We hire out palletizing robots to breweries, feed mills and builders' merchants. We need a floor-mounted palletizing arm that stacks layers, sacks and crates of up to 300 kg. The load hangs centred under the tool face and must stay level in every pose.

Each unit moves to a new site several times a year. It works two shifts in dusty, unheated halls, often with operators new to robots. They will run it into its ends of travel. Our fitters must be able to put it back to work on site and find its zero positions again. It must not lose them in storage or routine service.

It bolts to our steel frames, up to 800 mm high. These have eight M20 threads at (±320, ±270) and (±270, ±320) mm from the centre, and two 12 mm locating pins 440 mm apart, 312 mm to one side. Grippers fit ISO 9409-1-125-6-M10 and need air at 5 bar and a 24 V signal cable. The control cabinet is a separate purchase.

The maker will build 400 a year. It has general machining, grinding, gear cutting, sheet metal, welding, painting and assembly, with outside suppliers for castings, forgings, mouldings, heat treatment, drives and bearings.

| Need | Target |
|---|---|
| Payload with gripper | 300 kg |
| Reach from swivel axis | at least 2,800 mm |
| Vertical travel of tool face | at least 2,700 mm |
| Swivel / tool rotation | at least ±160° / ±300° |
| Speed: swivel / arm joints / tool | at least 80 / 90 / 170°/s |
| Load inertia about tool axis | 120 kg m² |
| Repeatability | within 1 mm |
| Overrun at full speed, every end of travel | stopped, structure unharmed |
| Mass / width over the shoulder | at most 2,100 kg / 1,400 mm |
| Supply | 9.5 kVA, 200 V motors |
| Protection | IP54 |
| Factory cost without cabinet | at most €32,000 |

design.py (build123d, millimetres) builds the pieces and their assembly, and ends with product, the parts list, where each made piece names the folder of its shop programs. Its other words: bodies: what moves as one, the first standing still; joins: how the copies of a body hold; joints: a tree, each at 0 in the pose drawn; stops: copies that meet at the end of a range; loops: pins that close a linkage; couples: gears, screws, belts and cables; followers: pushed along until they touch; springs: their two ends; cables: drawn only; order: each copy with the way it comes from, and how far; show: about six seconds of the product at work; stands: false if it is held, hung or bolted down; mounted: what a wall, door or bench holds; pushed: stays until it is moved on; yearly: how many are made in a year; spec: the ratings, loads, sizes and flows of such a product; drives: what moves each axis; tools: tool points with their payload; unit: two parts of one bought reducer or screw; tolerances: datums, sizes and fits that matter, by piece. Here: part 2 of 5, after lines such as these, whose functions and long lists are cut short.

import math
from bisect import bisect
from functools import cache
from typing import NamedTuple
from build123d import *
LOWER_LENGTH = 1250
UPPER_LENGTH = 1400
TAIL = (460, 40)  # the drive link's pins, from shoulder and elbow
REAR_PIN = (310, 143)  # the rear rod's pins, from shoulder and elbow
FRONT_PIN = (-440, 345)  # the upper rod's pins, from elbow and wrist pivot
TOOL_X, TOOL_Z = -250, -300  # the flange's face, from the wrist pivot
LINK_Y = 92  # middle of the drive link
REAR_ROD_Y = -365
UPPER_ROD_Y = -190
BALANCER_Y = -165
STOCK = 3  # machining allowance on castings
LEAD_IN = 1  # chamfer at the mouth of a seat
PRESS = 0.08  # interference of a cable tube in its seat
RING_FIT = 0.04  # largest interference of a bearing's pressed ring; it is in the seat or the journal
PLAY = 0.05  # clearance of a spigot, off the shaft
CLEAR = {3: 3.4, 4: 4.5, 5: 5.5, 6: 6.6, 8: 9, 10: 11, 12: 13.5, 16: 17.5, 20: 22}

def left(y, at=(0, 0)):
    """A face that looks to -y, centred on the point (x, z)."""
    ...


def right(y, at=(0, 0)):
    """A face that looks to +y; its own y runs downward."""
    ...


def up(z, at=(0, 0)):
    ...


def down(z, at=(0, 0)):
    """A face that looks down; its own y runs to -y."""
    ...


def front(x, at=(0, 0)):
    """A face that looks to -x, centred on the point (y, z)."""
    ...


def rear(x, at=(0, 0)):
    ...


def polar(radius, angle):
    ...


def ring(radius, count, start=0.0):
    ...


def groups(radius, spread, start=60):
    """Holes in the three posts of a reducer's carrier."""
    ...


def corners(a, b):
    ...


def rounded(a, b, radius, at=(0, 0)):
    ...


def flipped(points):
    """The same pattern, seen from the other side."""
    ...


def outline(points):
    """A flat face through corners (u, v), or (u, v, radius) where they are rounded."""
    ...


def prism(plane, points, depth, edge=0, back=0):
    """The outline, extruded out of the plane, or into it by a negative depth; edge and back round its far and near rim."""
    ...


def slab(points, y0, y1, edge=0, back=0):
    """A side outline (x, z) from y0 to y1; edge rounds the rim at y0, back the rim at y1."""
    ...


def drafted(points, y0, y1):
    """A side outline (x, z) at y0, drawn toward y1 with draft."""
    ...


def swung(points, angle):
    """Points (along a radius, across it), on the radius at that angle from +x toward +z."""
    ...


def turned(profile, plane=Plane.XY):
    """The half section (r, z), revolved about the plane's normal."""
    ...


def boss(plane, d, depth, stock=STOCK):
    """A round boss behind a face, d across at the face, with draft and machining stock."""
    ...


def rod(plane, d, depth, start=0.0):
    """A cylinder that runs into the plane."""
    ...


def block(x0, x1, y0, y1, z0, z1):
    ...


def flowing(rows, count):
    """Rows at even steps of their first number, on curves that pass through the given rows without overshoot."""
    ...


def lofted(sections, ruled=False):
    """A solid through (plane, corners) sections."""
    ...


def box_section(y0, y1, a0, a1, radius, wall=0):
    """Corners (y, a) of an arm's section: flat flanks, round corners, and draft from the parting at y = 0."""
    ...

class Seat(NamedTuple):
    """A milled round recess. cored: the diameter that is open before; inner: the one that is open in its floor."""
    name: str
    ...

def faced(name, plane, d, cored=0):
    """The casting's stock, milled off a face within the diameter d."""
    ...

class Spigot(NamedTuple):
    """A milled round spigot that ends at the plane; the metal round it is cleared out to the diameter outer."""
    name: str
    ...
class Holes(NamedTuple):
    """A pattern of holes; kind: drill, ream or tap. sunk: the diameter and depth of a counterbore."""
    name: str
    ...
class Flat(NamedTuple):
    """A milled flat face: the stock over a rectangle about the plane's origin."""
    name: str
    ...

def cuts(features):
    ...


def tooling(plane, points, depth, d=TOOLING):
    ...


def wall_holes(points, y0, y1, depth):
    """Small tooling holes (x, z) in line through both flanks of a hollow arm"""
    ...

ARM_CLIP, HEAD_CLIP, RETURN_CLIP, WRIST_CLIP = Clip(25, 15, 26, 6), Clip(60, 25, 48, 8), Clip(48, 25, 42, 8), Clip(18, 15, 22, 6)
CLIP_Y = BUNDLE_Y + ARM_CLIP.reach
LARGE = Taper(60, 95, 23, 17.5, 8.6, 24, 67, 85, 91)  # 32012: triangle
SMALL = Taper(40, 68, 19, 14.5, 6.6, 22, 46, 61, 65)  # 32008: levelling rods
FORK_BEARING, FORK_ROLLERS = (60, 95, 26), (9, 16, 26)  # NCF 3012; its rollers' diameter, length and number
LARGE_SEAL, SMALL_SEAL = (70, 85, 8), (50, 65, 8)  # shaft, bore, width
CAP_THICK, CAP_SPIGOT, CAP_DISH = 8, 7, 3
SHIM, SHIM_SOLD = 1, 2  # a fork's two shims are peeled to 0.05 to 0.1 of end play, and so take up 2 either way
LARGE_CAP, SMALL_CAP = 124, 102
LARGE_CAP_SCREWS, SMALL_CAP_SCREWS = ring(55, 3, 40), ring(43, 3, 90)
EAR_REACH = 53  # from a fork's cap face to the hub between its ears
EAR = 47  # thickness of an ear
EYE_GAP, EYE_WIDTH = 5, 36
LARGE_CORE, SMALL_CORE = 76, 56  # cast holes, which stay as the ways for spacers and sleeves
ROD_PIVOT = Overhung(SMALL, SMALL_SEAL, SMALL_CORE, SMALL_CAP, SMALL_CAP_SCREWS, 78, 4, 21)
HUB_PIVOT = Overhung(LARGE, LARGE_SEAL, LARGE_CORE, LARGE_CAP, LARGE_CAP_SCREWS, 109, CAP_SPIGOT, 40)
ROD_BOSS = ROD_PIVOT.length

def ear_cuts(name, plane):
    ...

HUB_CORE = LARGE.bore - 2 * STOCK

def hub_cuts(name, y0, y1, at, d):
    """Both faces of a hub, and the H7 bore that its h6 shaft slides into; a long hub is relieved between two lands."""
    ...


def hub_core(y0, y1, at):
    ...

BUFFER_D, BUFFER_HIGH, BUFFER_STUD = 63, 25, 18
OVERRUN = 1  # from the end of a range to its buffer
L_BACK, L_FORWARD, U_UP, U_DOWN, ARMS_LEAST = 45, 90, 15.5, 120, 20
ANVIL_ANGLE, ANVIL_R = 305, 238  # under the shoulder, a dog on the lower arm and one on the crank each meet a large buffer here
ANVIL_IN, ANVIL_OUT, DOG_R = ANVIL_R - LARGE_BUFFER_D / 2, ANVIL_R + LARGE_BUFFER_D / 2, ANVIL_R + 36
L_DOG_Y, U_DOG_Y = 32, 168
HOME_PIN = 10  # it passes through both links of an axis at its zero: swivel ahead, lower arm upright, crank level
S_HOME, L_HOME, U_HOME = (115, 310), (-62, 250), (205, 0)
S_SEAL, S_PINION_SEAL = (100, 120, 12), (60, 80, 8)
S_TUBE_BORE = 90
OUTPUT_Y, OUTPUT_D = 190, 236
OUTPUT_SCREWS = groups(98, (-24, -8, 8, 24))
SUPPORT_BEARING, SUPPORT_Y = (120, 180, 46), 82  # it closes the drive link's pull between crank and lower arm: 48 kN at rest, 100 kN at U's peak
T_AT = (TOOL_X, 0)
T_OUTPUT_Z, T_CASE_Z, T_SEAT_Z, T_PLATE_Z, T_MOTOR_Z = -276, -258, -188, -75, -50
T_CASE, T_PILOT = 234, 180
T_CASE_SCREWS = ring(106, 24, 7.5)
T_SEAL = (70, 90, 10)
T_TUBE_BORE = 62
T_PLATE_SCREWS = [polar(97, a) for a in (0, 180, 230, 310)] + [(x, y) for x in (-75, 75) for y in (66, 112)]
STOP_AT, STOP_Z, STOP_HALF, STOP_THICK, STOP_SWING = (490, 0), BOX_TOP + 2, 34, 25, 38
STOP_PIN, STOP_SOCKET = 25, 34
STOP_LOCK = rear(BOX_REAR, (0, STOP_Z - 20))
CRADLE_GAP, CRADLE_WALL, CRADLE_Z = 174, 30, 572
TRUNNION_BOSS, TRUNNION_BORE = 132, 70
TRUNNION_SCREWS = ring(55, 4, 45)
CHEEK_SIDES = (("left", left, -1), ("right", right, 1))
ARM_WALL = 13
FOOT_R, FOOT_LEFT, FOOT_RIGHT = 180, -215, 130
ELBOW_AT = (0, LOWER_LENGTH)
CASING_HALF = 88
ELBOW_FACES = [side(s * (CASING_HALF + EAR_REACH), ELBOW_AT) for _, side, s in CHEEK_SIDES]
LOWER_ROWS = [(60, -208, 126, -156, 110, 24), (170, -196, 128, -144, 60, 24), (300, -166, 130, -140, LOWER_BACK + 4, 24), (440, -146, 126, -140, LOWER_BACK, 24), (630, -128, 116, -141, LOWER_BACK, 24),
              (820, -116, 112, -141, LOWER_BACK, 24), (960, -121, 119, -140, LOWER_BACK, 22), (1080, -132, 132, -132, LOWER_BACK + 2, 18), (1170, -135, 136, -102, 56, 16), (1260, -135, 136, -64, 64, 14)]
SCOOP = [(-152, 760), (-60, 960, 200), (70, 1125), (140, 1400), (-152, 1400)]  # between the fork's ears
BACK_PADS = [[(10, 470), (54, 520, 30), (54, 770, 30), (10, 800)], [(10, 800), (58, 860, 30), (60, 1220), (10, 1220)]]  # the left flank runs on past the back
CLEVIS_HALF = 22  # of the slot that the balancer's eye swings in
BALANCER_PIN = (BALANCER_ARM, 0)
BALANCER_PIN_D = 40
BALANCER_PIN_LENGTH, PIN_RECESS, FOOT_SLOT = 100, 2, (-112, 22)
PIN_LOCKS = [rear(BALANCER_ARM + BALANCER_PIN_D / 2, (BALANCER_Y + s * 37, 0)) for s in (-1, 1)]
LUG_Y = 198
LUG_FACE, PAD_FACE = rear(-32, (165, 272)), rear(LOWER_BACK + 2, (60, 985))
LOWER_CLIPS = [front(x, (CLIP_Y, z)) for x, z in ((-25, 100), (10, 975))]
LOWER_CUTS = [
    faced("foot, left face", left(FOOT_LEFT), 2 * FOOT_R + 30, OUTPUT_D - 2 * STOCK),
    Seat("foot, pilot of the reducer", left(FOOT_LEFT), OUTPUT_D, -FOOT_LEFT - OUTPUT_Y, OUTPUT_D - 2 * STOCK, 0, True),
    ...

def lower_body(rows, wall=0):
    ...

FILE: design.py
@cache
def lower_arm_casting():
    rows = flowing(LOWER_ROWS, 21)
    inside = CASING_HALF + EAR_REACH - EAR
    with BuildPart() as arm:
        add(lower_body(rows))
        add(turned([(0, FOOT_LEFT - STOCK), (FOOT_R - 4, FOOT_LEFT - STOCK), (FOOT_R + 2, 0), (FOOT_R - 2, FOOT_RIGHT - 2, 10), (FOOT_R - 28, FOOT_RIGHT - 2),
                    (FOOT_R - 30, FOOT_RIGHT + STOCK), (0, FOOT_RIGHT + STOCK)], right(0)))
        add([boss(face, 138, CASING_HALF + EAR_REACH) for face in ELBOW_FACES])
        add(boss(left(FOOT_LEFT, BALANCER_PIN), 68, 110))
        add(slab([(-140, 232, 8), (LUG_FACE.origin.X, 232), (LUG_FACE.origin.X, 308), (-128, 318, 30)], 100, LUG_Y))  # lug of the buffer that meets the crank
        add([boss(LUG_FACE, BUFFER_D + 1, 20, 0), boss(PAD_FACE, BUFFER_D + 1, 10, 0)])
        add(drafted(swung([(168, 0), (193, 0, 4), (162, -70)], 199), 28, 92))  # nose on the foot's rim
        flank = lofted([(up(z), [(0, y0 + 1), (90, y0 + 1), (90, -78), (0, -78)]) for z, y0, *_ in rows])
        add([slab(pad, -160, -79) & flank for pad in BACK_PADS])
        # the hollow ends under the scoop of the fork
        room = lower_body(rows[:19], ARM_WALL) - slab([(x + 13, z - 8, *r) for x, z, *r in SCOOP[:3]] + [(140, 1400), (-175, 1400), (-175, 752)], -200, 200) - block(-300, 300, -300, -148, 0, 190)
        room -= rod(right(FOOT_RIGHT + 5), 244, 82)
        add([room, slab(SCOOP, -inside, inside, 14, 14),
             slab([(-100, 932), (-10, 900), (24, 1040), (-30, 1075)], -52, 40),  # cable window
             # the foot is slotted for the cables, and behind for the balancer's eye
             prism(front(108), [(148, -200), (148, 5, 30), (62, 40, 40), (52, 135, 45), (-40, 135, 45), (-30, 20, 30), (-22, -200)], 330),
             block(0, 220, *FOOT_SLOT, -200, 70),
             turned([(0, 15), (160, 15), (160, 92, 24), (120, 92, 12), (104, 62, 24), (0, 56)], right(0)),
             turned([(0, 72), (84, 76, 4), (84, SUPPORT_Y + 2), (SUPPORT_BEARING[1] / 2 - STOCK, SUPPORT_Y + 2), (SUPPORT_BEARING[1] / 2 - STOCK, 140), (0, 140)], right(0)),
             slab([(40, -200), (40, 20), (150, 64), (230, 80), (230, -200)], BALANCER_Y - CLEVIS_HALF, BALANCER_Y + CLEVIS_HALF) - rod(left(-200), 244, 60),
             turned([(0, 10), (OUTPUT_D / 2 - STOCK, 10), (OUTPUT_D / 2 - STOCK, FOOT_LEFT + OUTPUT_Y + STOCK), (0, FOOT_LEFT + OUTPUT_Y + STOCK)], left(FOOT_LEFT)),
             rod(left(FOOT_LEFT, BALANCER_PIN), BALANCER_PIN_D - 2 * STOCK, 120, 6),
             rod(ELBOW_FACES[0], LARGE_CORE, 300, 6)], mode=Mode.SUBTRACT)
        # the rear stop's dog lies beside the link; its head overhangs the slot, and a thicker rim with two ribs ties it to the hub
        add([slab(swung(points, ANVIL_ANGLE + L_BACK + OVERRUN), y0, y1) for points, y0, y1 in (
            ([(170, -46), (186, 0, 14), (DOG_R, 0), (DOG_R, 36, 8), (98, 142)], FOOT_SLOT[1] + 1, L_DOG_Y + 30),
            ([(ANVIL_IN, 0), (DOG_R, 0), (DOG_R, 24, 8), (ANVIL_IN, 50, 8)], L_DOG_Y - 36, L_DOG_Y))])
        add(turned([(142, FOOT_SLOT[1] + 1, 6), (170, FOOT_SLOT[1] + 1), (170, 100), (146, 100)], right(0)) & slab([(0, 0), polar(260, -32), polar(260, 56)], 0, FOOT_RIGHT))
        add([slab(swung(rounded(60, 26, 6, (126, 0)), angle), FOOT_SLOT[1] + 6, 98) for angle in (-8, 30)])
        # a bridge in the foot and a pad behind the window carry the cable clips
        add([prism(LOWER_CLIPS[0], [(*p, 6) for p in ((-106, -16), (170, -16), (170, 16), (-106, 16))], -22),
             prism(LOWER_CLIPS[1], [(*p, 6) for p in ((-66, -16), (44, -16), (44, 28), (-66, 28))], -22)])
    return arm.part


def make_lower_arm():
    with BuildPart() as arm:
        add(lower_arm_casting())
        add(cuts(LOWER_CUTS), mode=Mode.SUBTRACT)
    return arm.part


# ---------------------------------------------------------------- drive link: its lower pin is the origin
LINK_EYE, LINK_HUB_HALF, LINK_HALF = 118, 27, 25  # at U's peak of 100 kN the bow has 170 MPa, beside its hole
LINK_SIDE = [(-52, 25), (114, 315, 500), (114, 840, 220), (52, 932, 70), (52, 1025, 160), (-46, 1222), (48, 1282), (264, 985, 220), (264, 296, 220),
             (76, 72, 60), (45, -30)]  # its foot is eased past the right trunnion
LINK_HOLE, LINK_HOLE_D = (114, 952), 46
LINK_CUTS = [*hub_cuts("lower eye", -LINK_HUB_HALF, LINK_HUB_HALF, (0, 0), LINK_EYE + 10), *hub_cuts("upper eye", -LINK_HUB_HALF, LINK_HUB_HALF, ELBOW_AT, LINK_EYE + 10),
             tooling(left(-LINK_HALF), [(215, 330), (215, 900)], 2 * LINK_HALF)]


@cache
def drive_link_casting():
    with BuildPart() as link:
        extrude(left(0) * outline(LINK_SIDE), amount=LINK_HALF, both=True, taper=3)
        fillet([edge for face in link.faces().filter_by(Axis.Y) for edge in face.edges()], 5)
        add([boss(side(s * LINK_HUB_HALF, at), LINK_EYE, LINK_HUB_HALF) for _, side, s in CHEEK_SIDES for at in ((0, 0), ELBOW_AT)])
        add([rod(left(-40, at), d, 80) for at, d in (((0, 0), HUB_CORE), (ELBOW_AT, HUB_CORE), (LINK_HOLE, LINK_HOLE_D))], mode=Mode.SUBTRACT)
    return link.part


def make_drive_link():
    with BuildPart() as link:
        add(drive_link_casting())
        add(cuts(LINK_CUTS), mode=Mode.SUBTRACT)
    return link.part


# ---------------------------------------------------------------- crank and counterweight: the shoulder axis is their origin
CRANK_R, CRANK_IN, CRANK_OUT = 178, 137, 205
FORK_HALF = LINK_HUB_HALF + EAR_REACH
TAIL_FACES = [side(LINK_Y + s * FORK_HALF, TAIL) for _, side, s in CHEEK_SIDES]
WEIGHT_AT, WEIGHT_Y = (612, -8), LINK_Y + FORK_HALF
WEIGHT_SCREWS, WEIGHT_DOWELS, WEIGHT_GRIP = corners(36, 36), [(-52, 0), (52, 0)], 27
CRANK_HOME = right(200, U_HOME)
SCALLOP_AT, SCALLOP_D = (352, -143), 200  # in the lower edge: it clears the swivel motor over the whole stroke of the head's buffer
CRANK_CUTS = [
    faced("hub, outer face", right(CRANK_OUT), 300, OUTPUT_D - 2 * STOCK),
    Seat("pilot of the reducer", right(CRANK_OUT), OUTPUT_D, CRANK_OUT - OUTPUT_Y, OUTPUT_D - 2 * STOCK, 0, True),
    Holes("output screws", right(OUTPUT_Y), OUTPUT_SCREWS, 16, 28, "tap"),
    faced("end of the stub", left(SUPPORT_Y), 142, 76),
    Spigot("journal of the support bearing", left(SUPPORT_Y), SUPPORT_BEARING[0] + RING_FIT, SUPPORT_BEARING[2], 144),
    Holes("home pin", CRANK_HOME, [(0, 0)], HOME_PIN, 18, "ream"),
    *ear_cuts("left ear", TAIL_FACES[0]),
    *ear_cuts("right ear", TAIL_FACES[1]),
    faced("seat of the counterweight", right(WEIGHT_Y, WEIGHT_AT), 150),
    Seat("seat of its screws", left(CRANK_IN, WEIGHT_AT), 132, WEIGHT_Y - WEIGHT_GRIP - CRANK_IN),
    Holes("counterweight screws", right(WEIGHT_Y, WEIGHT_AT), WEIGHT_SCREWS, CLEAR[16], 32, through=True),
    Holes("counterweight dowels", right(WEIGHT_Y, WEIGHT_AT), WEIGHT_DOWELS, 12, 32, "ream", True),
    tooling(right(WEIGHT_Y - 4), [(200, 68), (215, -70), (545, 60), (545, -60)], 28),
]


@cache
def crank_casting():
    journal, shoulder = SUPPORT_BEARING[0] / 2 + STOCK - 1, SUPPORT_Y + SUPPORT_BEARING[2] - STOCK
    with BuildPart() as crank:
        add(turned([(0, 150), (35, 150, 10), (38, SUPPORT_Y - STOCK), (journal, SUPPORT_Y - STOCK), (journal + 2, shoulder),
                    (66, shoulder), (67, CRANK_IN, 3), (CRANK_R, CRANK_IN, 6), (CRANK_R - 1, 160, 8), (150, 178, 30), (140, CRANK_OUT + STOCK),
                    (OUTPUT_D / 2 - STOCK, CRANK_OUT + STOCK), (OUTPUT_D / 2 - STOCK, OUTPUT_Y + STOCK), (0, OUTPUT_Y + STOCK)], right(0)))
        add(slab([(90, -120), (330, -75, 200), (640, -85, 60), (700, -8, 60), (640, 66, 60), (470, 92, 60), (300, 70, 200), (90, 120)], CRANK_IN + 3, WEIGHT_Y - 4, 5, 5))
        # the link pulls beside the plate, with up to 100 kN: a rib on each side takes the bending
        add([prism(up(-50), [(110, 160), (110, 196), (170, 196, 40), (375, WEIGHT_Y - 4), (375, 160)], 100),
             prism(up(-60), [(192, CRANK_IN + 8), (192, CRANK_IN - 4), (356, LINK_Y - 40), (356, CRANK_IN + 8)], 54)])
        add([boss(right(WEIGHT_Y, WEIGHT_AT), 140, 20), boss(CRANK_HOME, 28, 20, 0)])
        # a dog for the head's buffer, on a web, and a landing for the lower arm's
        dog, reach = ANVIL_ANGLE + U_UP + OVERRUN, -LUG_FACE.origin.X - BUFFER_HIGH
        add([slab(swung([(160, 0), (DOG_R, 0), (DOG_R, 26, 8), (160, 26)], dog), CRANK_IN + 3, U_DOG_Y + 30),
             slab(swung([(160, 10), (DOG_R - 4, 10), (DOG_R - 24, 110), (160, 110)], dog), CRANK_IN + 5, WEIGHT_Y - 6),
             slab(swung([(240, reach), (304, reach), (304, -22, 8), (240, -22, 8)], ARMS_LEAST - OVERRUN / 2), CRANK_IN - 2, 195)])
        # the fork: a bridge under the link's eye carries the left ear
        add([boss(face, LARGE_CAP, EAR) for face in TAIL_FACES])
        add(slab([(352, -70, 12), (478, -72, 12), (505, 20), (430, 85), (345, 0, 12)], LINK_Y - FORK_HALF + 12, LINK_Y - FORK_HALF + EAR - 1, 5))
        add(slab([(352, -70, 12), (470, -72, 12), (470, -28, 6), (415, -18, 40), (385, 18, 6), (345, 0, 12)], LINK_Y - FORK_HALF + 30, CRANK_IN + 12))
        add([rod(TAIL_FACES[0], LARGE_CORE, 2 * FORK_HALF + 6, 6), rod(left(0, SCALLOP_AT), SCALLOP_D, CRANK_OUT)], mode=Mode.SUBTRACT)
    return crank.part


def make_crank():
    with BuildPart() as crank:
        add(crank_casting())
        add(cuts(CRANK_CUTS), mode=Mode.SUBTRACT)
    return crank.part


# The weight is solid. The foundry pours no iron over 60 thick, so it is a wedge of continuously cast bar, two from one slanted cut
WEIGHT_BAR, WEIGHT_MIDDLE = (330, 280, 45), (695, -28)  # the bar's length, height and corner radius; its middle (x, z)
WEIGHT_WIDE, WEIGHT_SLANT = 255, 35  # at that middle; the outer face falls away to the rear
WEIGHT_CUTS = [Holes("screws", left(WEIGHT_Y, WEIGHT_AT), WEIGHT_SCREWS, 16, 32, "tap"), Holes("dowels", left(WEIGHT_Y, WEIGHT_AT), WEIGHT_DOWELS, 12, 22, "ream"),
               Holes("eyebolt", up(WEIGHT_MIDDLE[1] + WEIGHT_BAR[1] / 2), [(670, 308)], 16, 30, "tap")]


def make_counterweight():
    x, z = WEIGHT_MIDDLE
    with BuildPart() as weight:
        with BuildSketch(right(WEIGHT_Y, WEIGHT_MIDDLE)):
            RectangleRounded(*WEIGHT_BAR)
        extrude(amount=2 * WEIGHT_WIDE)
        split(bisect_by=Plane((x, WEIGHT_Y + WEIGHT_WIDE, z), z_dir=(*polar(1, 90 - WEIGHT_SLANT), 0)), keep=Keep.BOTTOM)
        add(cuts(WEIGHT_CUTS), mode=Mode.SUBTRACT)
    return weight.part


# ---------------------------------------------------------------- upper arm and its casing: the elbow axis is their origin
JOINT_X, JOINT_Z, JOINT_FLANGE = -292, 98, 22
JOINT_SCREWS = [(y, z) for z in (-84, 84) for y in (-66, -33, 0, 33, 66)]
JOINT_DOWELS = [(-76, 0), (76, 0)]
JOINT_RIBS = [(a[0] + b[0]) / 2 for a, b in zip(JOINT_SCREWS[:4], JOINT_SCREWS[1:])]  # under the arm, between the screws
# x, left, right, bottom, top, corner radius
CASING_ROWS = [(JOINT_X + 10, -90, 90, 2, 196, 12), (-100, -87, 87, 0, 198, 16), (60, -86, 86, 10, 196, 18), (180, -70, 110, 32, 184, 20)]
TAIL_HOLLOW = [(170, -54, 90, 48, 168), (270, -8, 132, 42, 140), (310, 16, 146, 44, 124)]
TIP_HALF = 107
WRIST_AT = (-UPPER_LENGTH, 0)
ARM_ROWS = [(-1400, -103, 103, -56, 56, 18), (-1290, -103, 103, -62, 66, 18), (-1120, -86, 86, -46, 85, 18), (-980, -82, 82, -28, 104, 18),
            (-660, -84, 84, 6, 143, 18), (-420, -87, 87, 28, 167, 18), (JOINT_X - 10, -88, 88, 32, 168, 18)]
UPPER_WALL = 10
HATCH_AT, HATCH_Z = (-850, 0), -24
HATCH_SCREWS = corners(62, 34)
UPPER_CLIPS = [down(z, (x, CLIP_Y)) for x, z in ((-455, 140), (HATCH_AT[0], 96), (-1255, 44))]  # over the hatch and the core holes

CASING_CUTS = [
    *hub_cuts("elbow hub", -CASING_HALF, CASING_HALF, (0, 0), 146),
    *ear_cuts("left ear", TAIL_FACES[0]),
    *ear_cuts("right ear", TAIL_FACES[1]),
    Flat("joint face", front(JOINT_X, (0, JOINT_Z)), 200, 220),
    Holes("joint screws", front(JOINT_X, (0, JOINT_Z)), JOINT_SCREWS, 12, 24, "tap"),
    Holes("joint dowels", front(JOINT_X, (0, JOINT_Z)), JOINT_DOWELS, 10, 17, "ream"),
    Holes("clamp pad", left(-92, (-178, 92)), [(0, 0)], 8, 9, "tap"),
    Holes("clamp pad, small holes", left(-92, (-172, 72)), [(-16, 0), (16, 0)], 5, 8, "tap"),
    *wall_holes([(x, 160) for x in (-150, -90, -30, 30)], -90, 90, 22),
]


def upper_body(rows, wall=0):
    return lofted([(rear(x), box_section(y0, y1, z0, z1, r, wall)) for x, y0, y1, z0, z1, r in rows])


@cache
def arm_casing_casting():
    rows = flowing(CASING_ROWS, 9)
    y0, y1 = LINK_Y - FORK_HALF + 8, LINK_Y + FORK_HALF - 8
    with BuildPart() as casing:
        add(upper_body(rows))
        add(prism(rear(JOINT_X - STOCK, (0, JOINT_Z)), [(*p, 8) for p in corners(91, 100)], 40))
        # the tail swings to the right, and ends in the link's fork
        tail = [(180, -70, 110, 32, 184), (270, -22, 146, 26, 156), (350, y0, y1, 8, 128), (TAIL[0], y0, y1, -16, 96)]
        add(lofted([(rear(x), [(a, c, 20), (b, c, 20), (b, d, 20), (a, d, 20)]) for x, a, b, c, d in flowing([(150, -76, 100, 30, 186), *tail[1:]], 7)]))
        add([boss(side(s * CASING_HALF), 134, CASING_HALF) for _, side, s in CHEEK_SIDES])
        add([drafted([(-112, 30), (-63, -28), (63, -28), (132, 45)], 0.5, y) for y in (-82, 82)])
        add([boss(face, LARGE_CAP, EAR) for face in TAIL_FACES])
        add([drafted(rounded(62, 62, 5, (-170, 93)), -80, -92), drafted(rounded(24, 16, 2, (-232, 14)), -80, -92)])
        room = upper_body(rows, 13) - rod(left(-100), 96, 200) - block(JOINT_X, JOINT_X + 37, -100, 100, 0, 200)
        add([room, prism(rear(JOINT_X - 10, (0, JOINT_Z)), [(*p, 16) for p in corners(62, 60)], 50),
             lofted([(rear(x), [(a, c, 10), (b, c, 10), (b, d, 10), (a, d, 10)]) for x, a, b, c, d in TAIL_HOLLOW], True),
             slab([(262, -60), (346, 40, 60), (385, 150), (560, 150), (560, -60)], LINK_Y - FORK_HALF + EAR, LINK_Y + FORK_HALF - EAR),
             prism(up(-40), [(x - 150, y, 40) for x, y in corners(62, 52)], 80),  # the cables come in from below
             hub_core(-CASING_HALF, CASING_HALF, (0, 0)),
             rod(TAIL_FACES[0], LARGE_CORE, 2 * FORK_HALF + 6, 6)], mode=Mode.SUBTRACT)
    return casing.part


def make_arm_casing():
    with BuildPart() as casing:
        add(arm_casing_casting())
        add(cuts(CASING_CUTS), mode=Mode.SUBTRACT)
    return casing.part


UPPER_CUTS = [
    *hub_cuts("wrist hub", -TIP_HALF, TIP_HALF, WRIST_AT, 130),
    Flat("joint face", rear(JOINT_X, (0, JOINT_Z)), 200, 220),
    Holes("joint screws", rear(JOINT_X, (0, JOINT_Z)), JOINT_SCREWS, CLEAR[12], JOINT_FLANGE, through=True),
    Holes("joint dowels", rear(JOINT_X, (0, JOINT_Z)), JOINT_DOWELS, 10, 17, "ream"),
    *[Holes("clip screw", face, [(0, 0)], 6, 13, "tap") for face in UPPER_CLIPS],
    Holes("hatch screws", down(HATCH_Z, HATCH_AT), HATCH_SCREWS, 6, 12, "tap"),
    *wall_holes([(-350, 60), (-350, 136), (-1120, 20)], -90, 90, 22),
]


@cache
def upper_arm_casting():
    rows = flowing(ARM_ROWS, 19)
    with BuildPart() as arm:
        add(upper_body(rows))
        add(prism(rear(JOINT_X - JOINT_FLANGE, (0, JOINT_Z)), [(*p, 8) for p in corners(90, 99)], JOINT_FLANGE + STOCK))
        add([slab([(JOINT_X - 20, 2), (JOINT_X - 20, 36), (-405, 34)], y - 3.5, y + 3.5) for y in JOINT_RIBS])
        add([boss(side(s * TIP_HALF, WRIST_AT), 116, TIP_HALF) for _, side, s in CHEEK_SIDES])
        add(turned([(0, 0), (46, 0), (58, -25), (0, -25)], down(-66, (-1255, 0))))
        add(prism(up(HATCH_Z, HATCH_AT), [(*p, 48) for p in corners(92, 58)], 32))
        room = upper_body(rows, UPPER_WALL) - rod(left(-120, WRIST_AT), 92, 240) - block(JOINT_X - JOINT_FLANGE - 4, JOINT_X, -100, 100, 0, 200)
        add([room, prism(rear(JOINT_X - 30, (0, JOINT_Z)), [(*p, 16) for p in corners(62, 52)], 40),
             rod(down(-70, (-1255, 0)), 76, 45), rod(down(10, (-455, 0)), 80, 45),  # core holes
             prism(up(HATCH_Z - 5, HATCH_AT), [(*p, 30) for p in corners(50, 34)], 50),
             slab([(-1470, 20), (-1385, 44), (-1310, 20), (-1290, 90), (-1470, 90)], -45, 45),  # the cables leave over the hub
             hub_core(-TIP_HALF, TIP_HALF, WRIST_AT)], mode=Mode.SUBTRACT)
        add([boss(face, 26, 20, 0) for face in UPPER_CLIPS])
    return arm.part


def make_upper_arm():
    with BuildPart() as arm:
        add(upper_arm_casting())
        add(cuts(UPPER_CUTS), mode=Mode.SUBTRACT)
    return arm.part


# ---------------------------------------------------------------- triangle: the elbow axis is its origin
UPPER_EYE_SHIFT = 8  # the upper rod's eyes lie off its middle, to opposite sides
TRIANGLE_FACE = left(-279)
TRIANGLE_FRONT = left(UPPER_ROD_Y + UPPER_EYE_SHIFT - EYE_WIDTH / 2 - EYE_GAP - ROD_BOSS, FRONT_PIN)
TRIANGLE_REAR = right(REAR_ROD_Y + EYE_WIDTH / 2 + EYE_GAP + ROD_BOSS, REAR_PIN)
TRIANGLE_WALL, BACK_WALL = 16, 15
# x, the web's inner face, the flange's outer face, and the heights of the lower edge, the fold and the top
TRIANGLE_ROWS = [(-430, -206, -272, 298, 306, 376), (-220, -204, -286, 146, 240, 332), (-30, -202, -296, 2, 180, 288), (110, -202, -308, 38, 146, 250),
                 (205, -232, -324, 70, 124, 216), (310, -272, -334, 102, 110, 176)]
# The rear rod pulls 155 beside the web, with up to 7.6 kN at rest: a back wall closes the section to a box round the hub.
# x, the web's inner face, the back's outer face, and the heights of its foot and top
BACK_ROWS = [(-220, -204, -172, 180, 328), (-30, -202, -159, 4, 284), (110, -202, -159, 40, 246), (205, -232, -188, 72, 212), (272, -258, -232, 92, 186)]
BACK_WINDOWS = [(-120, 220), (90, 160)]
HUB_LONG = BACK_ROWS[1][2] - TRIANGLE_FACE.origin.Y + 1
TRIANGLE_CUTS = [
    *HUB_PIVOT.cuts("hub", TRIANGLE_FACE),
    *ROD_PIVOT.cuts("front boss", TRIANGLE_FRONT),
    *ROD_PIVOT.cuts("rear boss", TRIANGLE_REAR),
    tooling(left(-222), [(-290, 222), (-220, 164), (-130, 98)], 22, 5.5),
]


def triangle_back(wall=0):
    return lofted([(rear(x), [(web - 8 - wall, low + 1.2 * wall), (back - wall, low + 12 + wall, 12), (back - wall, top - 12 - wall, 12), (web - 8 - wall, top - wall)])
                   for x, web, back, low, top in BACK_ROWS], True)

@cache
def triangle_casting():
    def section(web, out, low, fold, top):
        """A web that ramps out to a flange along the top edge."""
        t, band = TRIANGLE_WALL, 34
        return [(web, low, 5), (web - t, low, 5), (web - t, fold, 4), (out, top - band, 7), (out, top, 7), (web, top, 5), (web, top - t + 2, 5),
                (out + t, top - t + 2, 4), (out + t, top - band + 10, 4), (web, fold + 12, 6)]

    with BuildPart() as triangle:
        add(lofted([(rear(x), section(*row)) for x, *row in TRIANGLE_ROWS], True))
        add(triangle_back() - (triangle_back(BACK_WALL) & block(BACK_ROWS[0][0] + BACK_WALL, 200, -400, 0, 0, 400)) - [rod(right(-150, at), 50, 42) for at in BACK_WINDOWS])
        add(lofted([(rear(x), [(web, low), (web, top), (out, top), (out, top - 26)]) for x, web, out, low, top in ((200, -234, -314, 126, 208), (275, -266, -322, 118, 182))], True))  # the box's end
        add(lofted([(rear(x), [(y0, low, 6), (y1, low, 6), (y1, top, 6), (y0, top, 6)]) for x, y0, y1, low, top in ((190, -236, -222, 68, 140), (250, -284, -250, 80, 204), (306, -306, -256, 91, 195))], True))
        add(lofted([(rear(x), [(y, low), (y + 14, low), (y + 14, 130), (y, 130)]) for x, y, low in ((160, -238, 62), (236, -277, 84))], True))  # pad on the web
        add(prism(up(0), [(205, -170), (254, TRIANGLE_REAR.origin.Y - 2, 12), (400, TRIANGLE_REAR.origin.Y - 2), (400, -170)], 300), mode=Mode.SUBTRACT)  # room for the rear cap
        add([boss(TRIANGLE_FACE, LARGE_CAP, HUB_LONG), boss(TRIANGLE_FRONT, SMALL_CAP, ROD_BOSS), boss(TRIANGLE_REAR, SMALL_CAP, ROD_BOSS)])
        blend = turned([(50, -6), (92, -6), (92, -0.5), (LARGE_CAP / 2 + 1, 0.5, 22), (LARGE_CAP / 2 - 1, 34), (50, 34)], left(-202 - TRIANGLE_WALL))
        add(slab([(50, -22), (60, -22), (72, 22, 40), (118, 56), (50, 56)], -217, -166))
        add([blend & slab([(-130, 88), (-30, 12), (110, 46), (110, 130), (-130, 130)], -280, -200), slab([(-366, 262), (-376, 250, 2), (-316, 207, 2), (-308, 219)], -219, -207)])
        add([rod(TRIANGLE_FACE, LARGE_CORE, HUB_LONG + 4, 6), rod(TRIANGLE_FRONT, SMALL_CORE, ROD_BOSS + 4, 6), rod(TRIANGLE_REAR, SMALL_CORE, ROD_BOSS + 4, 6)], mode=Mode.SUBTRACT)
    return triangle.part


def make_triangle():
    with BuildPart() as triangle:
        add(triangle_casting())
        add(cuts(TRIANGLE_CUTS), mode=Mode.SUBTRACT)
    return triangle.part


# ---------------------------------------------------------------- wrist housing: the wrist pivot is its origin
WRIST_LEFT, WRIST_WALL, WRIST_FLOOR, WRIST_DECK = -140, 15, -194, -168
WRIST_SIDE = [(-386, WRIST_FLOOR, 6), (-128, WRIST_FLOOR, 30), (20, -62), (20, 40), (-58, 64, 60), (-334, 274, 90), (-388, 360), (-462, 340), (-460, 128, 30), (-386, 8, 40)]
WRIST_FRONT = [(WRIST_LEFT, WRIST_FLOOR), (110, WRIST_FLOOR), (110, -135, 10), (84, -110, 20), (66, 15, 100), (-32, 125, 150), (-84, 270, 150), (-100, 360), (WRIST_LEFT, 360)]
WRIST_FACES = [side(s * (TIP_HALF + EAR_REACH)) for _, side, s in CHEEK_SIDES]
WRIST_TOP = right(UPPER_ROD_Y - UPPER_EYE_SHIFT + EYE_WIDTH / 2 + EYE_GAP + ROD_BOSS, FRONT_PIN)
BADGE_FACE, BADGE_SCREWS = left(WRIST_LEFT, (-306, 114)), corners(17, 30)
T_DOWELS = [(-93, -27), (93, -27)]
WRIST_CLIP_FACE = right(WRIST_LEFT + WRIST_WALL + 8, (-185, 84))  # holds the motor's leads
FRONT_PAD = front(-468, (-112, 162))  # for a cable bracket
RIGHT_EAR_Y = TIP_HALF + EAR_REACH - EAR + 2, TIP_HALF + EAR_REACH - 12

WRIST_CUTS = [
    faced("seat of the reducer", down(T_SEAT_Z, T_AT), T_CASE + 12, T_PILOT - 2 * STOCK),
    Seat("pilot of the reducer", down(T_SEAT_Z, T_AT), T_PILOT, 14, T_PILOT - 2 * STOCK, fit=True),
    Holes("reducer screws", down(T_SEAT_Z, T_AT), T_CASE_SCREWS, 8, 23, "tap"),
    faced("seat of the gear cover", up(T_PLATE_Z, T_AT), 216, 170),
    faced("seat of the gear cover, under the motor", up(T_PLATE_Z, (TOOL_X, 90)), 216, 50),
    Holes("cover screws", up(T_PLATE_Z, T_AT), T_PLATE_SCREWS, 6, 14, "tap"),
    Holes("cover dowels", up(T_PLATE_Z, T_AT), T_DOWELS, 6, 12, "ream"),
    *ear_cuts("left ear", WRIST_FACES[0]),
    *ear_cuts("right ear", WRIST_FACES[1]),
    *ROD_PIVOT.cuts("top boss", WRIST_TOP),
    Holes("clip screw", WRIST_CLIP_FACE, [(0, 0)], WRIST_CLIP.screw, 13, "tap"),
    Holes("screws of the small plate", BADGE_FACE, BADGE_SCREWS, 6, WRIST_WALL, "tap", True),
    Holes("clamp holes", left(WRIST_LEFT), [(x, z) for x in (-165, -145, -125) for z in (-2, 18)] + [(-265, -122), (-245, -122)], 5, 8, "tap"),
    Holes("bracket holes", FRONT_PAD, [(10, -22), (10, 22)], 6, 10, "tap"),
    tooling(up(WRIST_DECK), [(-356, -102), (-356, -80), (-334, -102), (-356, 84), (-166, -102), (-146, -84)], WRIST_DECK - WRIST_FLOOR, 5.5),  # they drain the pocket too
]


@cache
def wrist_casting():
    w = WRIST_WALL
    with BuildPart() as wrist:
        add(slab(WRIST_SIDE, WRIST_LEFT, 130, 14))
        add(prism(rear(-500), WRIST_FRONT, 600), mode=Mode.INTERSECT)
        # open to the right and the rear: the left wall, the front wall and the floor remain
        add(slab([(-386 + w, WRIST_DECK, 12), (-124, WRIST_DECK, 20), (-20, -82), (60, -82), (60, 400), (-462 + w, 400), (-462 + w, 132, 20), (-386 + w, 12, 50)], WRIST_LEFT + w, 200, 8), mode=Mode.SUBTRACT)
        # the right ear stands on the floor, the rear wall and the gear room
        ear = slab([(-215, -210), (60, -210), (60, -50), (-34, 50), (-122, -78, 40), (-215, -78)], *RIGHT_EAR_Y)
        foot = slab([(-215, -210), (60, -210), (60, -82), (-20, -82), (-124, WRIST_DECK, 20), (-215, WRIST_DECK)], 50, RIGHT_EAR_Y[0] + 4)
        add([(ear + foot) & slab(WRIST_SIDE, 0, RIGHT_EAR_Y[1], 0, 6),
             boss(WRIST_CLIP_FACE, 24, 12, 0)])
        add([boss(face, LARGE_CAP, EAR) for face in WRIST_FACES])
        blend = turned([(50, -6), (90, -6), (90, -0.5), (LARGE_CAP / 2 + 1.5, 0.5, 16), (LARGE_CAP / 2 - 1, 19), (50, 19)], left(WRIST_LEFT))
        add(blend & slab([(-110, -158), (6, -55), (6, 28), (-62, 50), (-110, 86)], -170, -120))
        add(rod(WRIST_TOP, SMALL_CAP + 22, 0, 120), mode=Mode.SUBTRACT)
        add(boss(WRIST_TOP, SMALL_CAP + 2, ROD_BOSS))
        add([prism(FRONT_PAD.offset(-12), rounded(44, 72, 8), 12, 3), prism(front(-382, (-4, -86)), rounded(44, 16, 5), 8, 2)])
        # the gear room
        add([boss(down(T_SEAT_Z, T_AT), T_CASE + 2, 36, 0), boss(up(T_PLATE_Z, T_AT), 212, 100),
             prism(up(WRIST_FLOOR + 1, T_AT), [(-90, 40), (90, 40), (88, 122, 20), (40, 166, 22), (-40, 166, 22), (-88, 122, 20)], T_PLATE_Z + STOCK - WRIST_FLOOR - 1)])
        add([rod(up(0, T_AT), T_PILOT - 2 * STOCK, 200), rod(up(T_SEAT_Z - STOCK, T_AT), T_CASE + 16, 20),
             prism(up(-158, T_AT), [(-58, 40), (58, 40), (56, 105, 20), (22, 152, 12), (-22, 152, 12), (-56, 105, 20)], 100),
             *[rod(face, LARGE_CORE, EAR + 4, 6) for face in WRIST_FACES], rod(WRIST_TOP, SMALL_CORE, ROD_BOSS + 4, 6),
             block(-500, -380, -200, 0, FRONT_PIN[1] + SMALL_CAP / 2, 420)], mode=Mode.SUBTRACT)  # it stands on this flat while it is milled
    return wrist.part


def make_wrist_housing():
    with BuildPart() as wrist:
        add(wrist_casting())
        add(cuts(WRIST_CUTS), mode=Mode.SUBTRACT)
    return wrist.part


# ---------------------------------------------------------------- turned pieces: half sections (r, z)
def step_in(r, z):
    """The chamfered end of a spigot of radius r, whose end face lies at z and looks down."""
    return [(r - LEAD_IN, z), (r, z + LEAD_IN)]


def cap_profile(d, bearing, spigot, bore):
    r = bearing.outside / 2 - PLAY
    return [(0, CAP_DISH), (bore / 2, CAP_DISH), (bore / 2, -spigot), (r - 0.3, -spigot), (r, 0.3 - spigot), (r, 0), (d / 2, 0), (d / 2, CAP_THICK - 1), (d / 2 - 1, CAP_THICK), (0, CAP_THICK)]


def overhung_cap(pivot):
    """Its spigot stops just short of the outer cup, and takes no preload."""
    return cap_profile(pivot.cap, pivot.bearing, pivot.outer_cup - pivot.bearing.cup - 0.1, pivot.bearing.before_cup)


def cap_cuts(screws, plug, sunk=None):
    return [Holes("screw holes", up(CAP_THICK), screws, CLEAR[6], CAP_THICK, through=True, sunk=sunk), Holes("grease hole", up(CAP_THICK), [plug], 6, CAP_THICK - CAP_DISH, "tap", True)]


def sleeve_profile(bore, outside, length, lead=1.5):
    inner, outer = bore / 2, outside / 2
    return [(inner + 0.3, 0), (outer - lead, 0), (outer, lead), (outer, length - lead), (outer - lead, length), (inner + 0.3, length), (inner, length - 0.3), (inner, 0.3)]


def ring_profiles(pivot):
    """The rings between the cups and between the cones."""
    b = pivot.bearing
    return sleeve_profile(b.behind_cup, b.outside - 4 * PLAY, pivot.apart, 0.3), sleeve_profile(b.bore + 2 * PLAY, b.at_cone, pivot.apart, 0.3)


def lathe_piece(profile, features=()):
    with BuildPart() as piece:
        with BuildSketch(Plane.XZ):
            Polygon(*profile, align=None)
        revolve(axis=Axis.Z)
        if features:
            add(cuts(features), mode=Mode.SUBTRACT)
    return piece.part


LARGE_PLUG, SMALL_PLUG, SMALL_CAP_SUNK = (0, -37), (0, -27), 4
LARGE_CAP_PROFILE, LARGE_CAP_CUTS = cap_profile(LARGE_CAP, LARGE, CAP_SPIGOT - SHIM, LARGE.behind_cup), cap_cuts(LARGE_CAP_SCREWS, LARGE_PLUG)
SMALL_CAP_PROFILE, SMALL_CAP_CUTS = overhung_cap(ROD_PIVOT), cap_cuts(SMALL_CAP_SCREWS, SMALL_PLUG, (11, SMALL_CAP_SUNK))
HUB_CAP_PROFILE = overhung_cap(HUB_PIVOT)
RING_THICK = 14
ELBOW_RING_PROFILE = [(LARGE.behind_cup / 2, SHIM - CAP_SPIGOT), *step_in(LARGE.outside / 2 - PLAY, SHIM - CAP_SPIGOT), (LARGE.outside / 2 - PLAY, 0), (69, 0), (69, RING_THICK - 2), (67, RING_THICK),
                      (LARGE_SEAL[1] / 2 + 0.5, RING_THICK), (LARGE_SEAL[1] / 2, RING_THICK - 0.5), (LARGE_SEAL[1] / 2, 5), (LARGE_CORE / 2, 5), (LARGE_CORE / 2, 1), (LARGE.behind_cup / 2, 1)]
ELBOW_RING_CUTS = [Holes("screw holes", up(RING_THICK), LARGE_CAP_SCREWS, CLEAR[6], RING_THICK, through=True, sunk=(11, RING_THICK - CAP_THICK))]
SLEEVE_START = CASING_HALF + EAR_REACH - CAP_SPIGOT
SPACER_PROFILE, ELBOW_SLEEVE_PROFILE = (sleeve_profile(LARGE.bore + 2 * PLAY, LARGE_SEAL[0], length)
                                        for length in (EAR_REACH - CAP_SPIGOT - FORK_BEARING[2], -TRIANGLE_FACE.origin.Y - HUB_PIVOT.inner_cone - SLEEVE_START))
(LARGE_CUP_RING, LARGE_CONE_RING), (SMALL_CUP_RING, SMALL_CONE_RING) = ring_profiles(HUB_PIVOT), ring_profiles(ROD_PIVOT)
SHAFT_PLATE_THICK, SUNK_HEAD = 9, 13.44  # the head's radius
SHAFT_PLATE_PROFILE = [(CLEAR[12] / 2, 0), (LARGE.at_cone / 2 - 0.5, 0), (LARGE.at_cone / 2, 0.5), (LARGE.at_cone / 2, SHAFT_PLATE_THICK - 0.5), (LARGE.at_cone / 2 - 0.5, SHAFT_PLATE_THICK),
                       (SUNK_HEAD + 0.1, SHAFT_PLATE_THICK), (CLEAR[12] / 2, SHAFT_PLATE_THICK + CLEAR[12] / 2 - SUNK_HEAD - 0.1)]


def make_large_cap():
    return lathe_piece(LARGE_CAP_PROFILE, LARGE_CAP_CUTS)


def make_small_cap():
    return lathe_piece(SMALL_CAP_PROFILE, SMALL_CAP_CUTS)


def make_hub_cap():
    return lathe_piece(HUB_CAP_PROFILE, LARGE_CAP_CUTS)


def make_large_cup_ring():
    return lathe_piece(LARGE_CUP_RING)


def make_large_cone_ring():
    return lathe_piece(LARGE_CONE_RING)


def make_small_cup_ring():
    return lathe_piece(SMALL_CUP_RING)


def make_small_cone_ring():
    return lathe_piece(SMALL_CONE_RING)


def make_elbow_ring():
    return lathe_piece(ELBOW_RING_PROFILE, ELBOW_RING_CUTS)


def make_spacer():
    return lathe_piece(SPACER_PROFILE)


def make_elbow_sleeve():
    return lathe_piece(ELBOW_SLEEVE_PROFILE)


def make_shaft_plate():
    return lathe_piece(SHAFT_PLATE_PROFILE)


# A rod's pin, measured from its boss's cap face: one screw clamps both cones, their ring, the sleeve and the eye against its head.
EYE_SEAT = -ROD_BOSS - EYE_GAP
PIN_HEAD, PIN_TOP, PIN_END = -ROD_PIVOT.recess, CAP_DISH - 1, EYE_SEAT - EYE_WIDTH + 1
ROD_PIN_PROFILE = [(0, PIN_END), *step_in(SMALL.bore / 2, PIN_END), (SMALL.bore / 2, PIN_HEAD), (SMALL.at_cone / 2, PIN_HEAD), (SMALL.at_cone / 2, PIN_TOP - 0.5), (SMALL.at_cone / 2 - 0.5, PIN_TOP), (0, PIN_TOP)]
ROD_PIN_CUTS = [Holes("end screw", down(PIN_END), [(0, 0)], 12, 28, "tap"), Holes("holes for a pin wrench", up(PIN_TOP), ring(14, 2), 5, 6)]
ROD_SLEEVE_PROFILE = sleeve_profile(SMALL.bore + 2 * PLAY, SMALL_SEAL[0], -EYE_SEAT - ROD_PIVOT.inner_cone, 0.5)
PIN_PLATE_THICK, PIN_PLATE_GRIP = 11, 7
PIN_PLATE_PROFILE = [(CLEAR[12] / 2, 0), (25, 0), (25, PIN_PLATE_THICK - 1), (24, PIN_PLATE_THICK), (10, PIN_PLATE_THICK), (10, PIN_PLATE_GRIP), (CLEAR[12] / 2, PIN_PLATE_GRIP)]
PIN_PLATE_CUTS = [Holes("jacking holes", up(PIN_PLATE_THICK), ring(17, 2, 90), 5, PIN_PLATE_THICK, "tap", True)]


def make_rod_sleeve():
    return lathe_piece(ROD_SLEEVE_PROFILE)


def make_rod_pin():
    return lathe_piece(ROD_PIN_PROFILE, ROD_PIN_CUTS)


def make_pin_plate():
    return lathe_piece(PIN_PLATE_PROFILE, PIN_PLATE_CUTS)


STOP_SHANK, STOP_HEAD_Z = STOP_PIN - 4 * PLAY, STOP_THICK + 1
STOP_PIN_PROFILE = [(0, -STOP_SOCKET), *step_in(STOP_SHANK / 2, -STOP_SOCKET), (STOP_SHANK / 2, STOP_HEAD_Z), (20, STOP_HEAD_Z), (20, STOP_HEAD_Z + 5), (19, STOP_HEAD_Z + 6), (0, STOP_HEAD_Z + 6)]
STOP_PIN_CUTS = [Holes("seat of the set screw", rear(STOP_SHANK / 2, (0, STOP_LOCK.origin.Z - STOP_Z)), [(0, 0)], 6, 5)]


def make_stop_pin():
    return lathe_piece(STOP_PIN_PROFILE, STOP_PIN_CUTS)


TRUNNION_BEARING = (40, 62, 23)
DRUM_BOSS = 170  # from the drum's axis to the faces that the trunnions bear on
DRUM_PLAY = 0.5  # on each side
TRUNNION_BODY = CRADLE_GAP + CRADLE_WALL + 4 - DRUM_BOSS - DRUM_PLAY
TRUNNION_JOURNAL, TRUNNION_END = TRUNNION_BEARING[0] - 0.02, -62
TRUNNION_PROFILE = [(0, TRUNNION_END), *step_in(TRUNNION_JOURNAL / 2, TRUNNION_END), (TRUNNION_JOURNAL / 2, -TRUNNION_BODY), *step_in((TRUNNION_BORE - PLAY) / 2, -TRUNNION_BODY),
                    ((TRUNNION_BORE - PLAY) / 2, 0), (66, 0), (66, 9), (65, 10), (46, 10), (46, 15), (44, 17), (28, 17), (28, 19.5), (26.5, 21), (0, 21)]
TRUNNION_CUTS = [Holes("screw holes", up(10), TRUNNION_SCREWS, CLEAR[8], 10, through=True)]


def make_trunnion():
    return lathe_piece(TRUNNION_PROFILE, TRUNNION_CUTS)


FLANGE_THICK = T_OUTPUT_Z - TOOL_Z
FLANGE_SPIGOT = 96
FLANGE_SCREWS, FLANGE_DOWEL = groups(64, (-10, 10), 90), polar(64, 270)
DOWEL_HEAD, DOWEL_SHANK, DOWEL_REACH = 10, 8, 12
FLANGE_R, FLANGE_BAND, T_HOME_PIN = 92, 18, 6
T_DRAIN_ANGLE, T_DRAIN_R = 150, 41  # the wrist's lower grease port
T_DRAIN = Plane((*polar(FLANGE_R, T_DRAIN_ANGLE), FLANGE_BAND), x_dir=(0, 0, 1), z_dir=(*polar(1, T_DRAIN_ANGLE), 0))
FLANGE_PROFILE = [(40.5, 0), *step_in(80, 0), (80, 8), (86, 8), (88, 10), (88, 12), (FLANGE_R - 1, 12), (FLANGE_R, 13), (FLANGE_R, FLANGE_THICK), ((FLANGE_SPIGOT - PLAY) / 2, FLANGE_THICK),
                  ((FLANGE_SPIGOT - PLAY) / 2, FLANGE_THICK + 3), (FLANGE_SPIGOT / 2 - 0.5, FLANGE_THICK + 3.5), ((T_SEAL[0] - PRESS) / 2 + 0.5, FLANGE_THICK + 3.5),
                  ((T_SEAL[0] - PRESS) / 2, FLANGE_THICK + 3), ((T_SEAL[0] - PRESS) / 2, 8), (40, 8), (40, 0.5)]
FLANGE_CUTS = [  # the face is ISO 9409-1-125-6-M10
    Holes("tool screws", down(0), ring(62.5, 6), 10, 16, "tap"), Holes("tool dowel", down(0), flipped([polar(62.5, 30)]), 10, 10, "ream"),
    Holes("output screws", down(0), flipped(FLANGE_SCREWS), CLEAR[10], FLANGE_THICK, through=True, sunk=(18, 11)),
    Holes("output dowel", up(FLANGE_THICK), [FLANGE_DOWEL], DOWEL_SHANK, DOWEL_REACH + 2, "ream"), Holes("home pin", rear(FLANGE_R, (0, FLANGE_BAND)), [(0, 0)], T_HOME_PIN, 12, "ream"),
    Holes("grease way", T_DRAIN, [(0, 0)], 5, FLANGE_R - T_DRAIN_R), Holes("grease inlet", T_DRAIN, [(0, 0)], 6, 8, "tap"),
    Holes("grease way under the reducer", up(FLANGE_THICK + 3.5), [polar(T_DRAIN_R, T_DRAIN_ANGLE)], 5, FLANGE_THICK + 3.5 - FLANGE_BAND)]


def make_tool_flange():
    return lathe_piece(FLANGE_PROFILE, FLANGE_CUTS)


# ---------------------------------------------------------------- lengths of ground bar and drawn tube
SHAFT_SHORT = 2  # a pivot's shaft is so much shorter than the rings, spacers and hub on it, which its two end plates clamp
ELBOW_SHAFT = SLEEVE_START - TRIANGLE_FACE.origin.Y - CAP_SPIGOT - SHAFT_SHORT
WRIST_SHAFT = 2 * (TIP_HALF + EAR_REACH - CAP_SPIGOT) - SHAFT_SHORT
LINK_SHAFT = 2 * (FORK_HALF - CAP_SPIGOT) - SHAFT_SHORT
BALANCER_ROD_D, BALANCER_ROD = 40, 536
PIN_MIDDLE = BALANCER_Y - FOOT_LEFT - PIN_RECESS  # between the eye's bearings
BALANCER_PIN_CUTS = [Holes("thread for the nipple or a puller", up(BALANCER_PIN_LENGTH), [(0, 0)], 8, 16, "tap", fine=1),
                     Holes("grease way", up(BALANCER_PIN_LENGTH), [(0, 0)], 5, BALANCER_PIN_LENGTH - PIN_MIDDLE + 2),
                     Holes("grease way to the bearings", front(-BALANCER_PIN_D / 2, (0, PIN_MIDDLE)), [(0, 0)], 3, BALANCER_PIN_D / 2),
                     *[Holes("seat of a set screw", rear(BALANCER_PIN_D / 2, (0, face.origin.Y - FOOT_LEFT - PIN_RECESS)), [(0, 0)], 6, 5) for face in PIN_LOCKS]]
BALANCER_ROD_CUTS = [Holes("stud of the eye", down(0), [(0, 0)], 20, 40, "tap"), Holes("screw of the spring plate", up(BALANCER_ROD), [(0, 0)], 20, 40, "tap")]
S_TUBE_Z, S_TUBE = 166, 206
T_TUBE_Z, T_TUBE = TOOL_Z + 8, 252


def bar(d, length, bore=0):
    with BuildPart() as piece:
        with BuildSketch():
            Circle(d / 2)
            if bore:
                Circle(bore / 2, mode=Mode.SUBTRACT)
        extrude(amount=length)
    return piece.part


SHAFT_LEAD = 0.5


def shaft_profile(d, length):
    r, c = d / 2, SHAFT_LEAD
    return [(0, 0), (r - c, 0), (r, c), (r, length - c), (r - c, length), (0, length)]


def end_threads(length):
    return [Holes("end screw", face, [(0, 0)], 12, 26, "tap") for face in (down(0), up(length))]


def make_elbow_shaft():
    return lathe_piece(shaft_profile(LARGE.bore, ELBOW_SHAFT), end_threads(ELBOW_SHAFT))


def make_wrist_shaft():
    return lathe_piece(shaft_profile(LARGE.bore, WRIST_SHAFT), end_threads(WRIST_SHAFT))


def make_link_shaft():
    return lathe_piece(shaft_profile(LARGE.bore, LINK_SHAFT), end_threads(LINK_SHAFT))


def make_balancer_pin():
    return lathe_piece(shaft_profile(BALANCER_PIN_D, BALANCER_PIN_LENGTH), BALANCER_PIN_CUTS)


def make_balancer_rod():
    return lathe_piece(shaft_profile(BALANCER_ROD_D, BALANCER_ROD), BALANCER_ROD_CUTS)


def tube_profile(d, bore, length):
    r, inner, c = d / 2, bore / 2, LEAD_IN
    return [(inner + c, 0), *step_in(r, 0), (r, length - c), (r - c, length), (inner + c, length), (inner, length - c), (inner, c)]


S_TUBE_PROFILE, T_TUBE_PROFILE = tube_profile(S_SEAL[0], S_TUBE_BORE, S_TUBE), tube_profile(T_SEAL[0], T_TUBE_BORE, T_TUBE)


LINER_BORE, LINER_R = 80, S_TUBE_BORE / 2 + 0.05
LINER_PROFILE = [(LINER_R - 1.5, -6), *step_in(LINER_R, -6), (LINER_R, S_TUBE), (49, S_TUBE), (49, S_TUBE + 9), (48, S_TUBE + 10),
                 (46, S_TUBE + 10), (42, S_TUBE + 5), (LINER_BORE / 2, S_TUBE - 4), (LINER_BORE / 2, 6), (LINER_BORE / 2 + 1, -1)]


def make_tube_liner():
    """The twisting harness touches only this plastic, whose mouths flare."""
    return lathe_piece(LINER_PROFILE)


def make_swivel_tube():
    return lathe_piece(S_TUBE_PROFILE)


def make_wrist_tube():
    return lathe_piece(T_TUBE_PROFILE)


# ---------------------------------------------------------------- levelling rods: one casting each, with its first pin as the origin
UPPER_BAR, REAR_BAR, EYE_D = 60, 50, 80
EYE_CORE = SMALL.bore - 2 * STOCK
UPPER_EYES, REAR_EYES = [((0, 0), UPPER_EYE_SHIFT), (WRIST_AT, -UPPER_EYE_SHIFT)], [((0, 0), 0), (ELBOW_AT, 0)]  # the pin (x, z), and the eye's middle
NECK_HOLES = (56, 13)  # for the table's screws
BAR_HOLES = (110, 12)  # the rear rod's lie in its square bar, as its necks bend with the triangle and must stay whole


def eye_cuts(eyes):
    return [cut for at, y in eyes for cut in (faced("left face of an eye", left(y - EYE_WIDTH / 2, at), EYE_D + 6, EYE_CORE), faced("right face of an eye", right(y + EYE_WIDTH / 2, at), EYE_D + 6, EYE_CORE),
                                              Seat("bore of an eye", right(y + EYE_WIDTH / 2, at), SMALL.bore, EYE_WIDTH, EYE_CORE, fit=True))]


def eye_bosses(eyes):
    return [boss(side(y + s * EYE_WIDTH / 2, at), EYE_D, EYE_WIDTH / 2 + s * y) for at, y in eyes for _, side, s in CHEEK_SIDES]


UPPER_ROD_CUTS = [*eye_cuts(UPPER_EYES), Holes("clamp hole", left(-UPPER_BAR / 2), [(200 - UPPER_LENGTH, 0)], 5, 10, "tap"),
                  tooling(left(-UPPER_BAR / 2), [(x, s * NECK_HOLES[1]) for x in (-NECK_HOLES[0], NECK_HOLES[0] - UPPER_LENGTH) for s in (1, -1)], UPPER_BAR, 5.5)]
REAR_ROD_CUTS = [*eye_cuts(REAR_EYES), tooling(left(-REAR_BAR / 2), [(s * BAR_HOLES[1], z) for z in (BAR_HOLES[0], LOWER_LENGTH - BAR_HOLES[0]) for s in (1, -1)], REAR_BAR, 5.5)]


def square(side, radius):
    return [(*p, radius) for p in corners(side / 2, side / 2)]


@cache
def upper_rod_casting():
    half, near, far = UPPER_BAR / 2, UPPER_EYE_SHIFT - EYE_WIDTH / 2 + 2, UPPER_EYE_SHIFT + EYE_WIDTH / 2 - 2
    end = [(0, near, far, 26), (-66, near, far, 26), (-78, -half, half, half)]
    rows = end + [(-UPPER_LENGTH - x, -y1, -y0, z) for x, y0, y1, z in end[::-1]]
    relief = drafted([(-55, half - 8), (-55, -half - 3), (-205, -half - 3)], -half - 1, near - 1)  # clears the triangle and the wrist
    with BuildPart() as link:
        add(lofted([(rear(x), box_section(y0, y1, -z, z, 8)) for x, y0, y1, z in rows], True))
        add([relief, relief.rotate(Axis((-UPPER_LENGTH / 2, 0, 0), (0, 0, 1)), 180)], mode=Mode.SUBTRACT)
        add(eye_bosses(UPPER_EYES))
        add([rod(left(-40, at), EYE_CORE, 80) for at, _ in UPPER_EYES], mode=Mode.SUBTRACT)
    return link.part


def make_upper_rod():
    with BuildPart() as link:
        add(upper_rod_casting())
        add(cuts(UPPER_ROD_CUTS), mode=Mode.SUBTRACT)
    return link.part


@cache
def rear_rod_casting():
    half, neck = REAR_BAR / 2, EYE_WIDTH / 2 - 2
    end = [(0, neck, 36), (66, neck, half), (84, half, half)]
    rows = end + [(LOWER_LENGTH - z, y, x) for z, y, x in end[::-1]]
    with BuildPart() as link:
        add(lofted([(Plane((0, 0, z), x_dir=(0, -1, 0), z_dir=(0, 0, 1)), box_section(-y, y, -x, x, 8)) for z, y, x in rows], True))
        add(eye_bosses(REAR_EYES))
        add([rod(left(-40, at), EYE_CORE, 80) for at, _ in REAR_EYES], mode=Mode.SUBTRACT)
    return link.part


def make_rear_rod():
    with BuildPart() as link:
        add(rear_rod_casting())
        add(cuts(REAR_ROD_CUTS), mode=Mode.SUBTRACT)
    return link.part


# ---------------------------------------------------------------- balancer: the trunnions' axis is its origin, z runs rearward
DRUM_R, DRUM_BORE, DRUM_FRONT, DRUM_REAR, DRUM_FLANGE_R = 160, 292, -255, 228, 168
NOSE_THICK, NOSE_TIP, NOSE_GUIDE = 18, -80, 40
NOSE_SCREWS = ring(157, 12, 15)
LID_SCREWS = ring(48, 3, 180)
ROD_BUSH, EYE_BEARING = (40, 44, 40), (40, 47, 18)  # the eye's two needle bearings run on the hardened pin, with their seals outward
EYE_THICK = 2 * EYE_BEARING[2] + 4
EYE_REACH, EYE_R, EYE_NECK = 80, 34, 22
PLATE_R, PLATE_THICK = 139, 20
# The springs are wound from ground bar, shot-peened and preset. Together 116 N/mm: 7 kN with the lower arm upright, 28 kN and 4,400 N m with it level;
# their shear runs from 140 to 590 MPa over that whole stroke.
SPRINGS = {"outer": (28, 278, 5.5), "inner": (22, 210, 7.5)}  # wire, outside, active coils
SPRING_FREE = 490
DRUM_CORE = TRUNNION_BEARING[1] - 2 * STOCK
DRUM_CUTS = [
    faced("mouth", down(DRUM_FRONT), 2 * DRUM_FLANGE_R + 8, DRUM_BORE - 2 * STOCK),
    Seat("pilot of the nose", down(DRUM_FRONT), DRUM_BORE, 14, DRUM_BORE - 2 * STOCK, fit=True),
    Holes("nose screws", down(DRUM_FRONT), NOSE_SCREWS, 8, 16, "tap"),
    *[cut for name, side, s in CHEEK_SIDES for cut in (faced(f"{name} boss", side(s * DRUM_BOSS), 104, DRUM_CORE),
                                                        Seat(f"{name} bearing seat", side(s * DRUM_BOSS), TRUNNION_BEARING[1] - RING_FIT, 28, DRUM_CORE, fit=True))],
    Holes("lid screws", up(DRUM_REAR), LID_SCREWS, 6, 14, "tap", True),
]
NOSE_CUTS = [
    faced("end of the guide", up(NOSE_GUIDE), 76, ROD_BUSH[1] - 2 * STOCK),
    Seat("bore of the bushes", up(NOSE_GUIDE), ROD_BUSH[1], NOSE_GUIDE - NOSE_TIP, ROD_BUSH[1] - 2 * STOCK, fit=True),
    faced("tip", down(NOSE_TIP), 80, ROD_BUSH[1] - 2 * STOCK),
    Spigot("spigot", up(6), DRUM_BORE - PLAY, 6, 2 * DRUM_FLANGE_R + 8),
    Holes("screw holes", up(0), NOSE_SCREWS, CLEAR[8], NOSE_THICK, through=True),
    tooling(up(0), ring(102.5, 3), NOSE_THICK, 5.5),  # the drum breathes through them
]
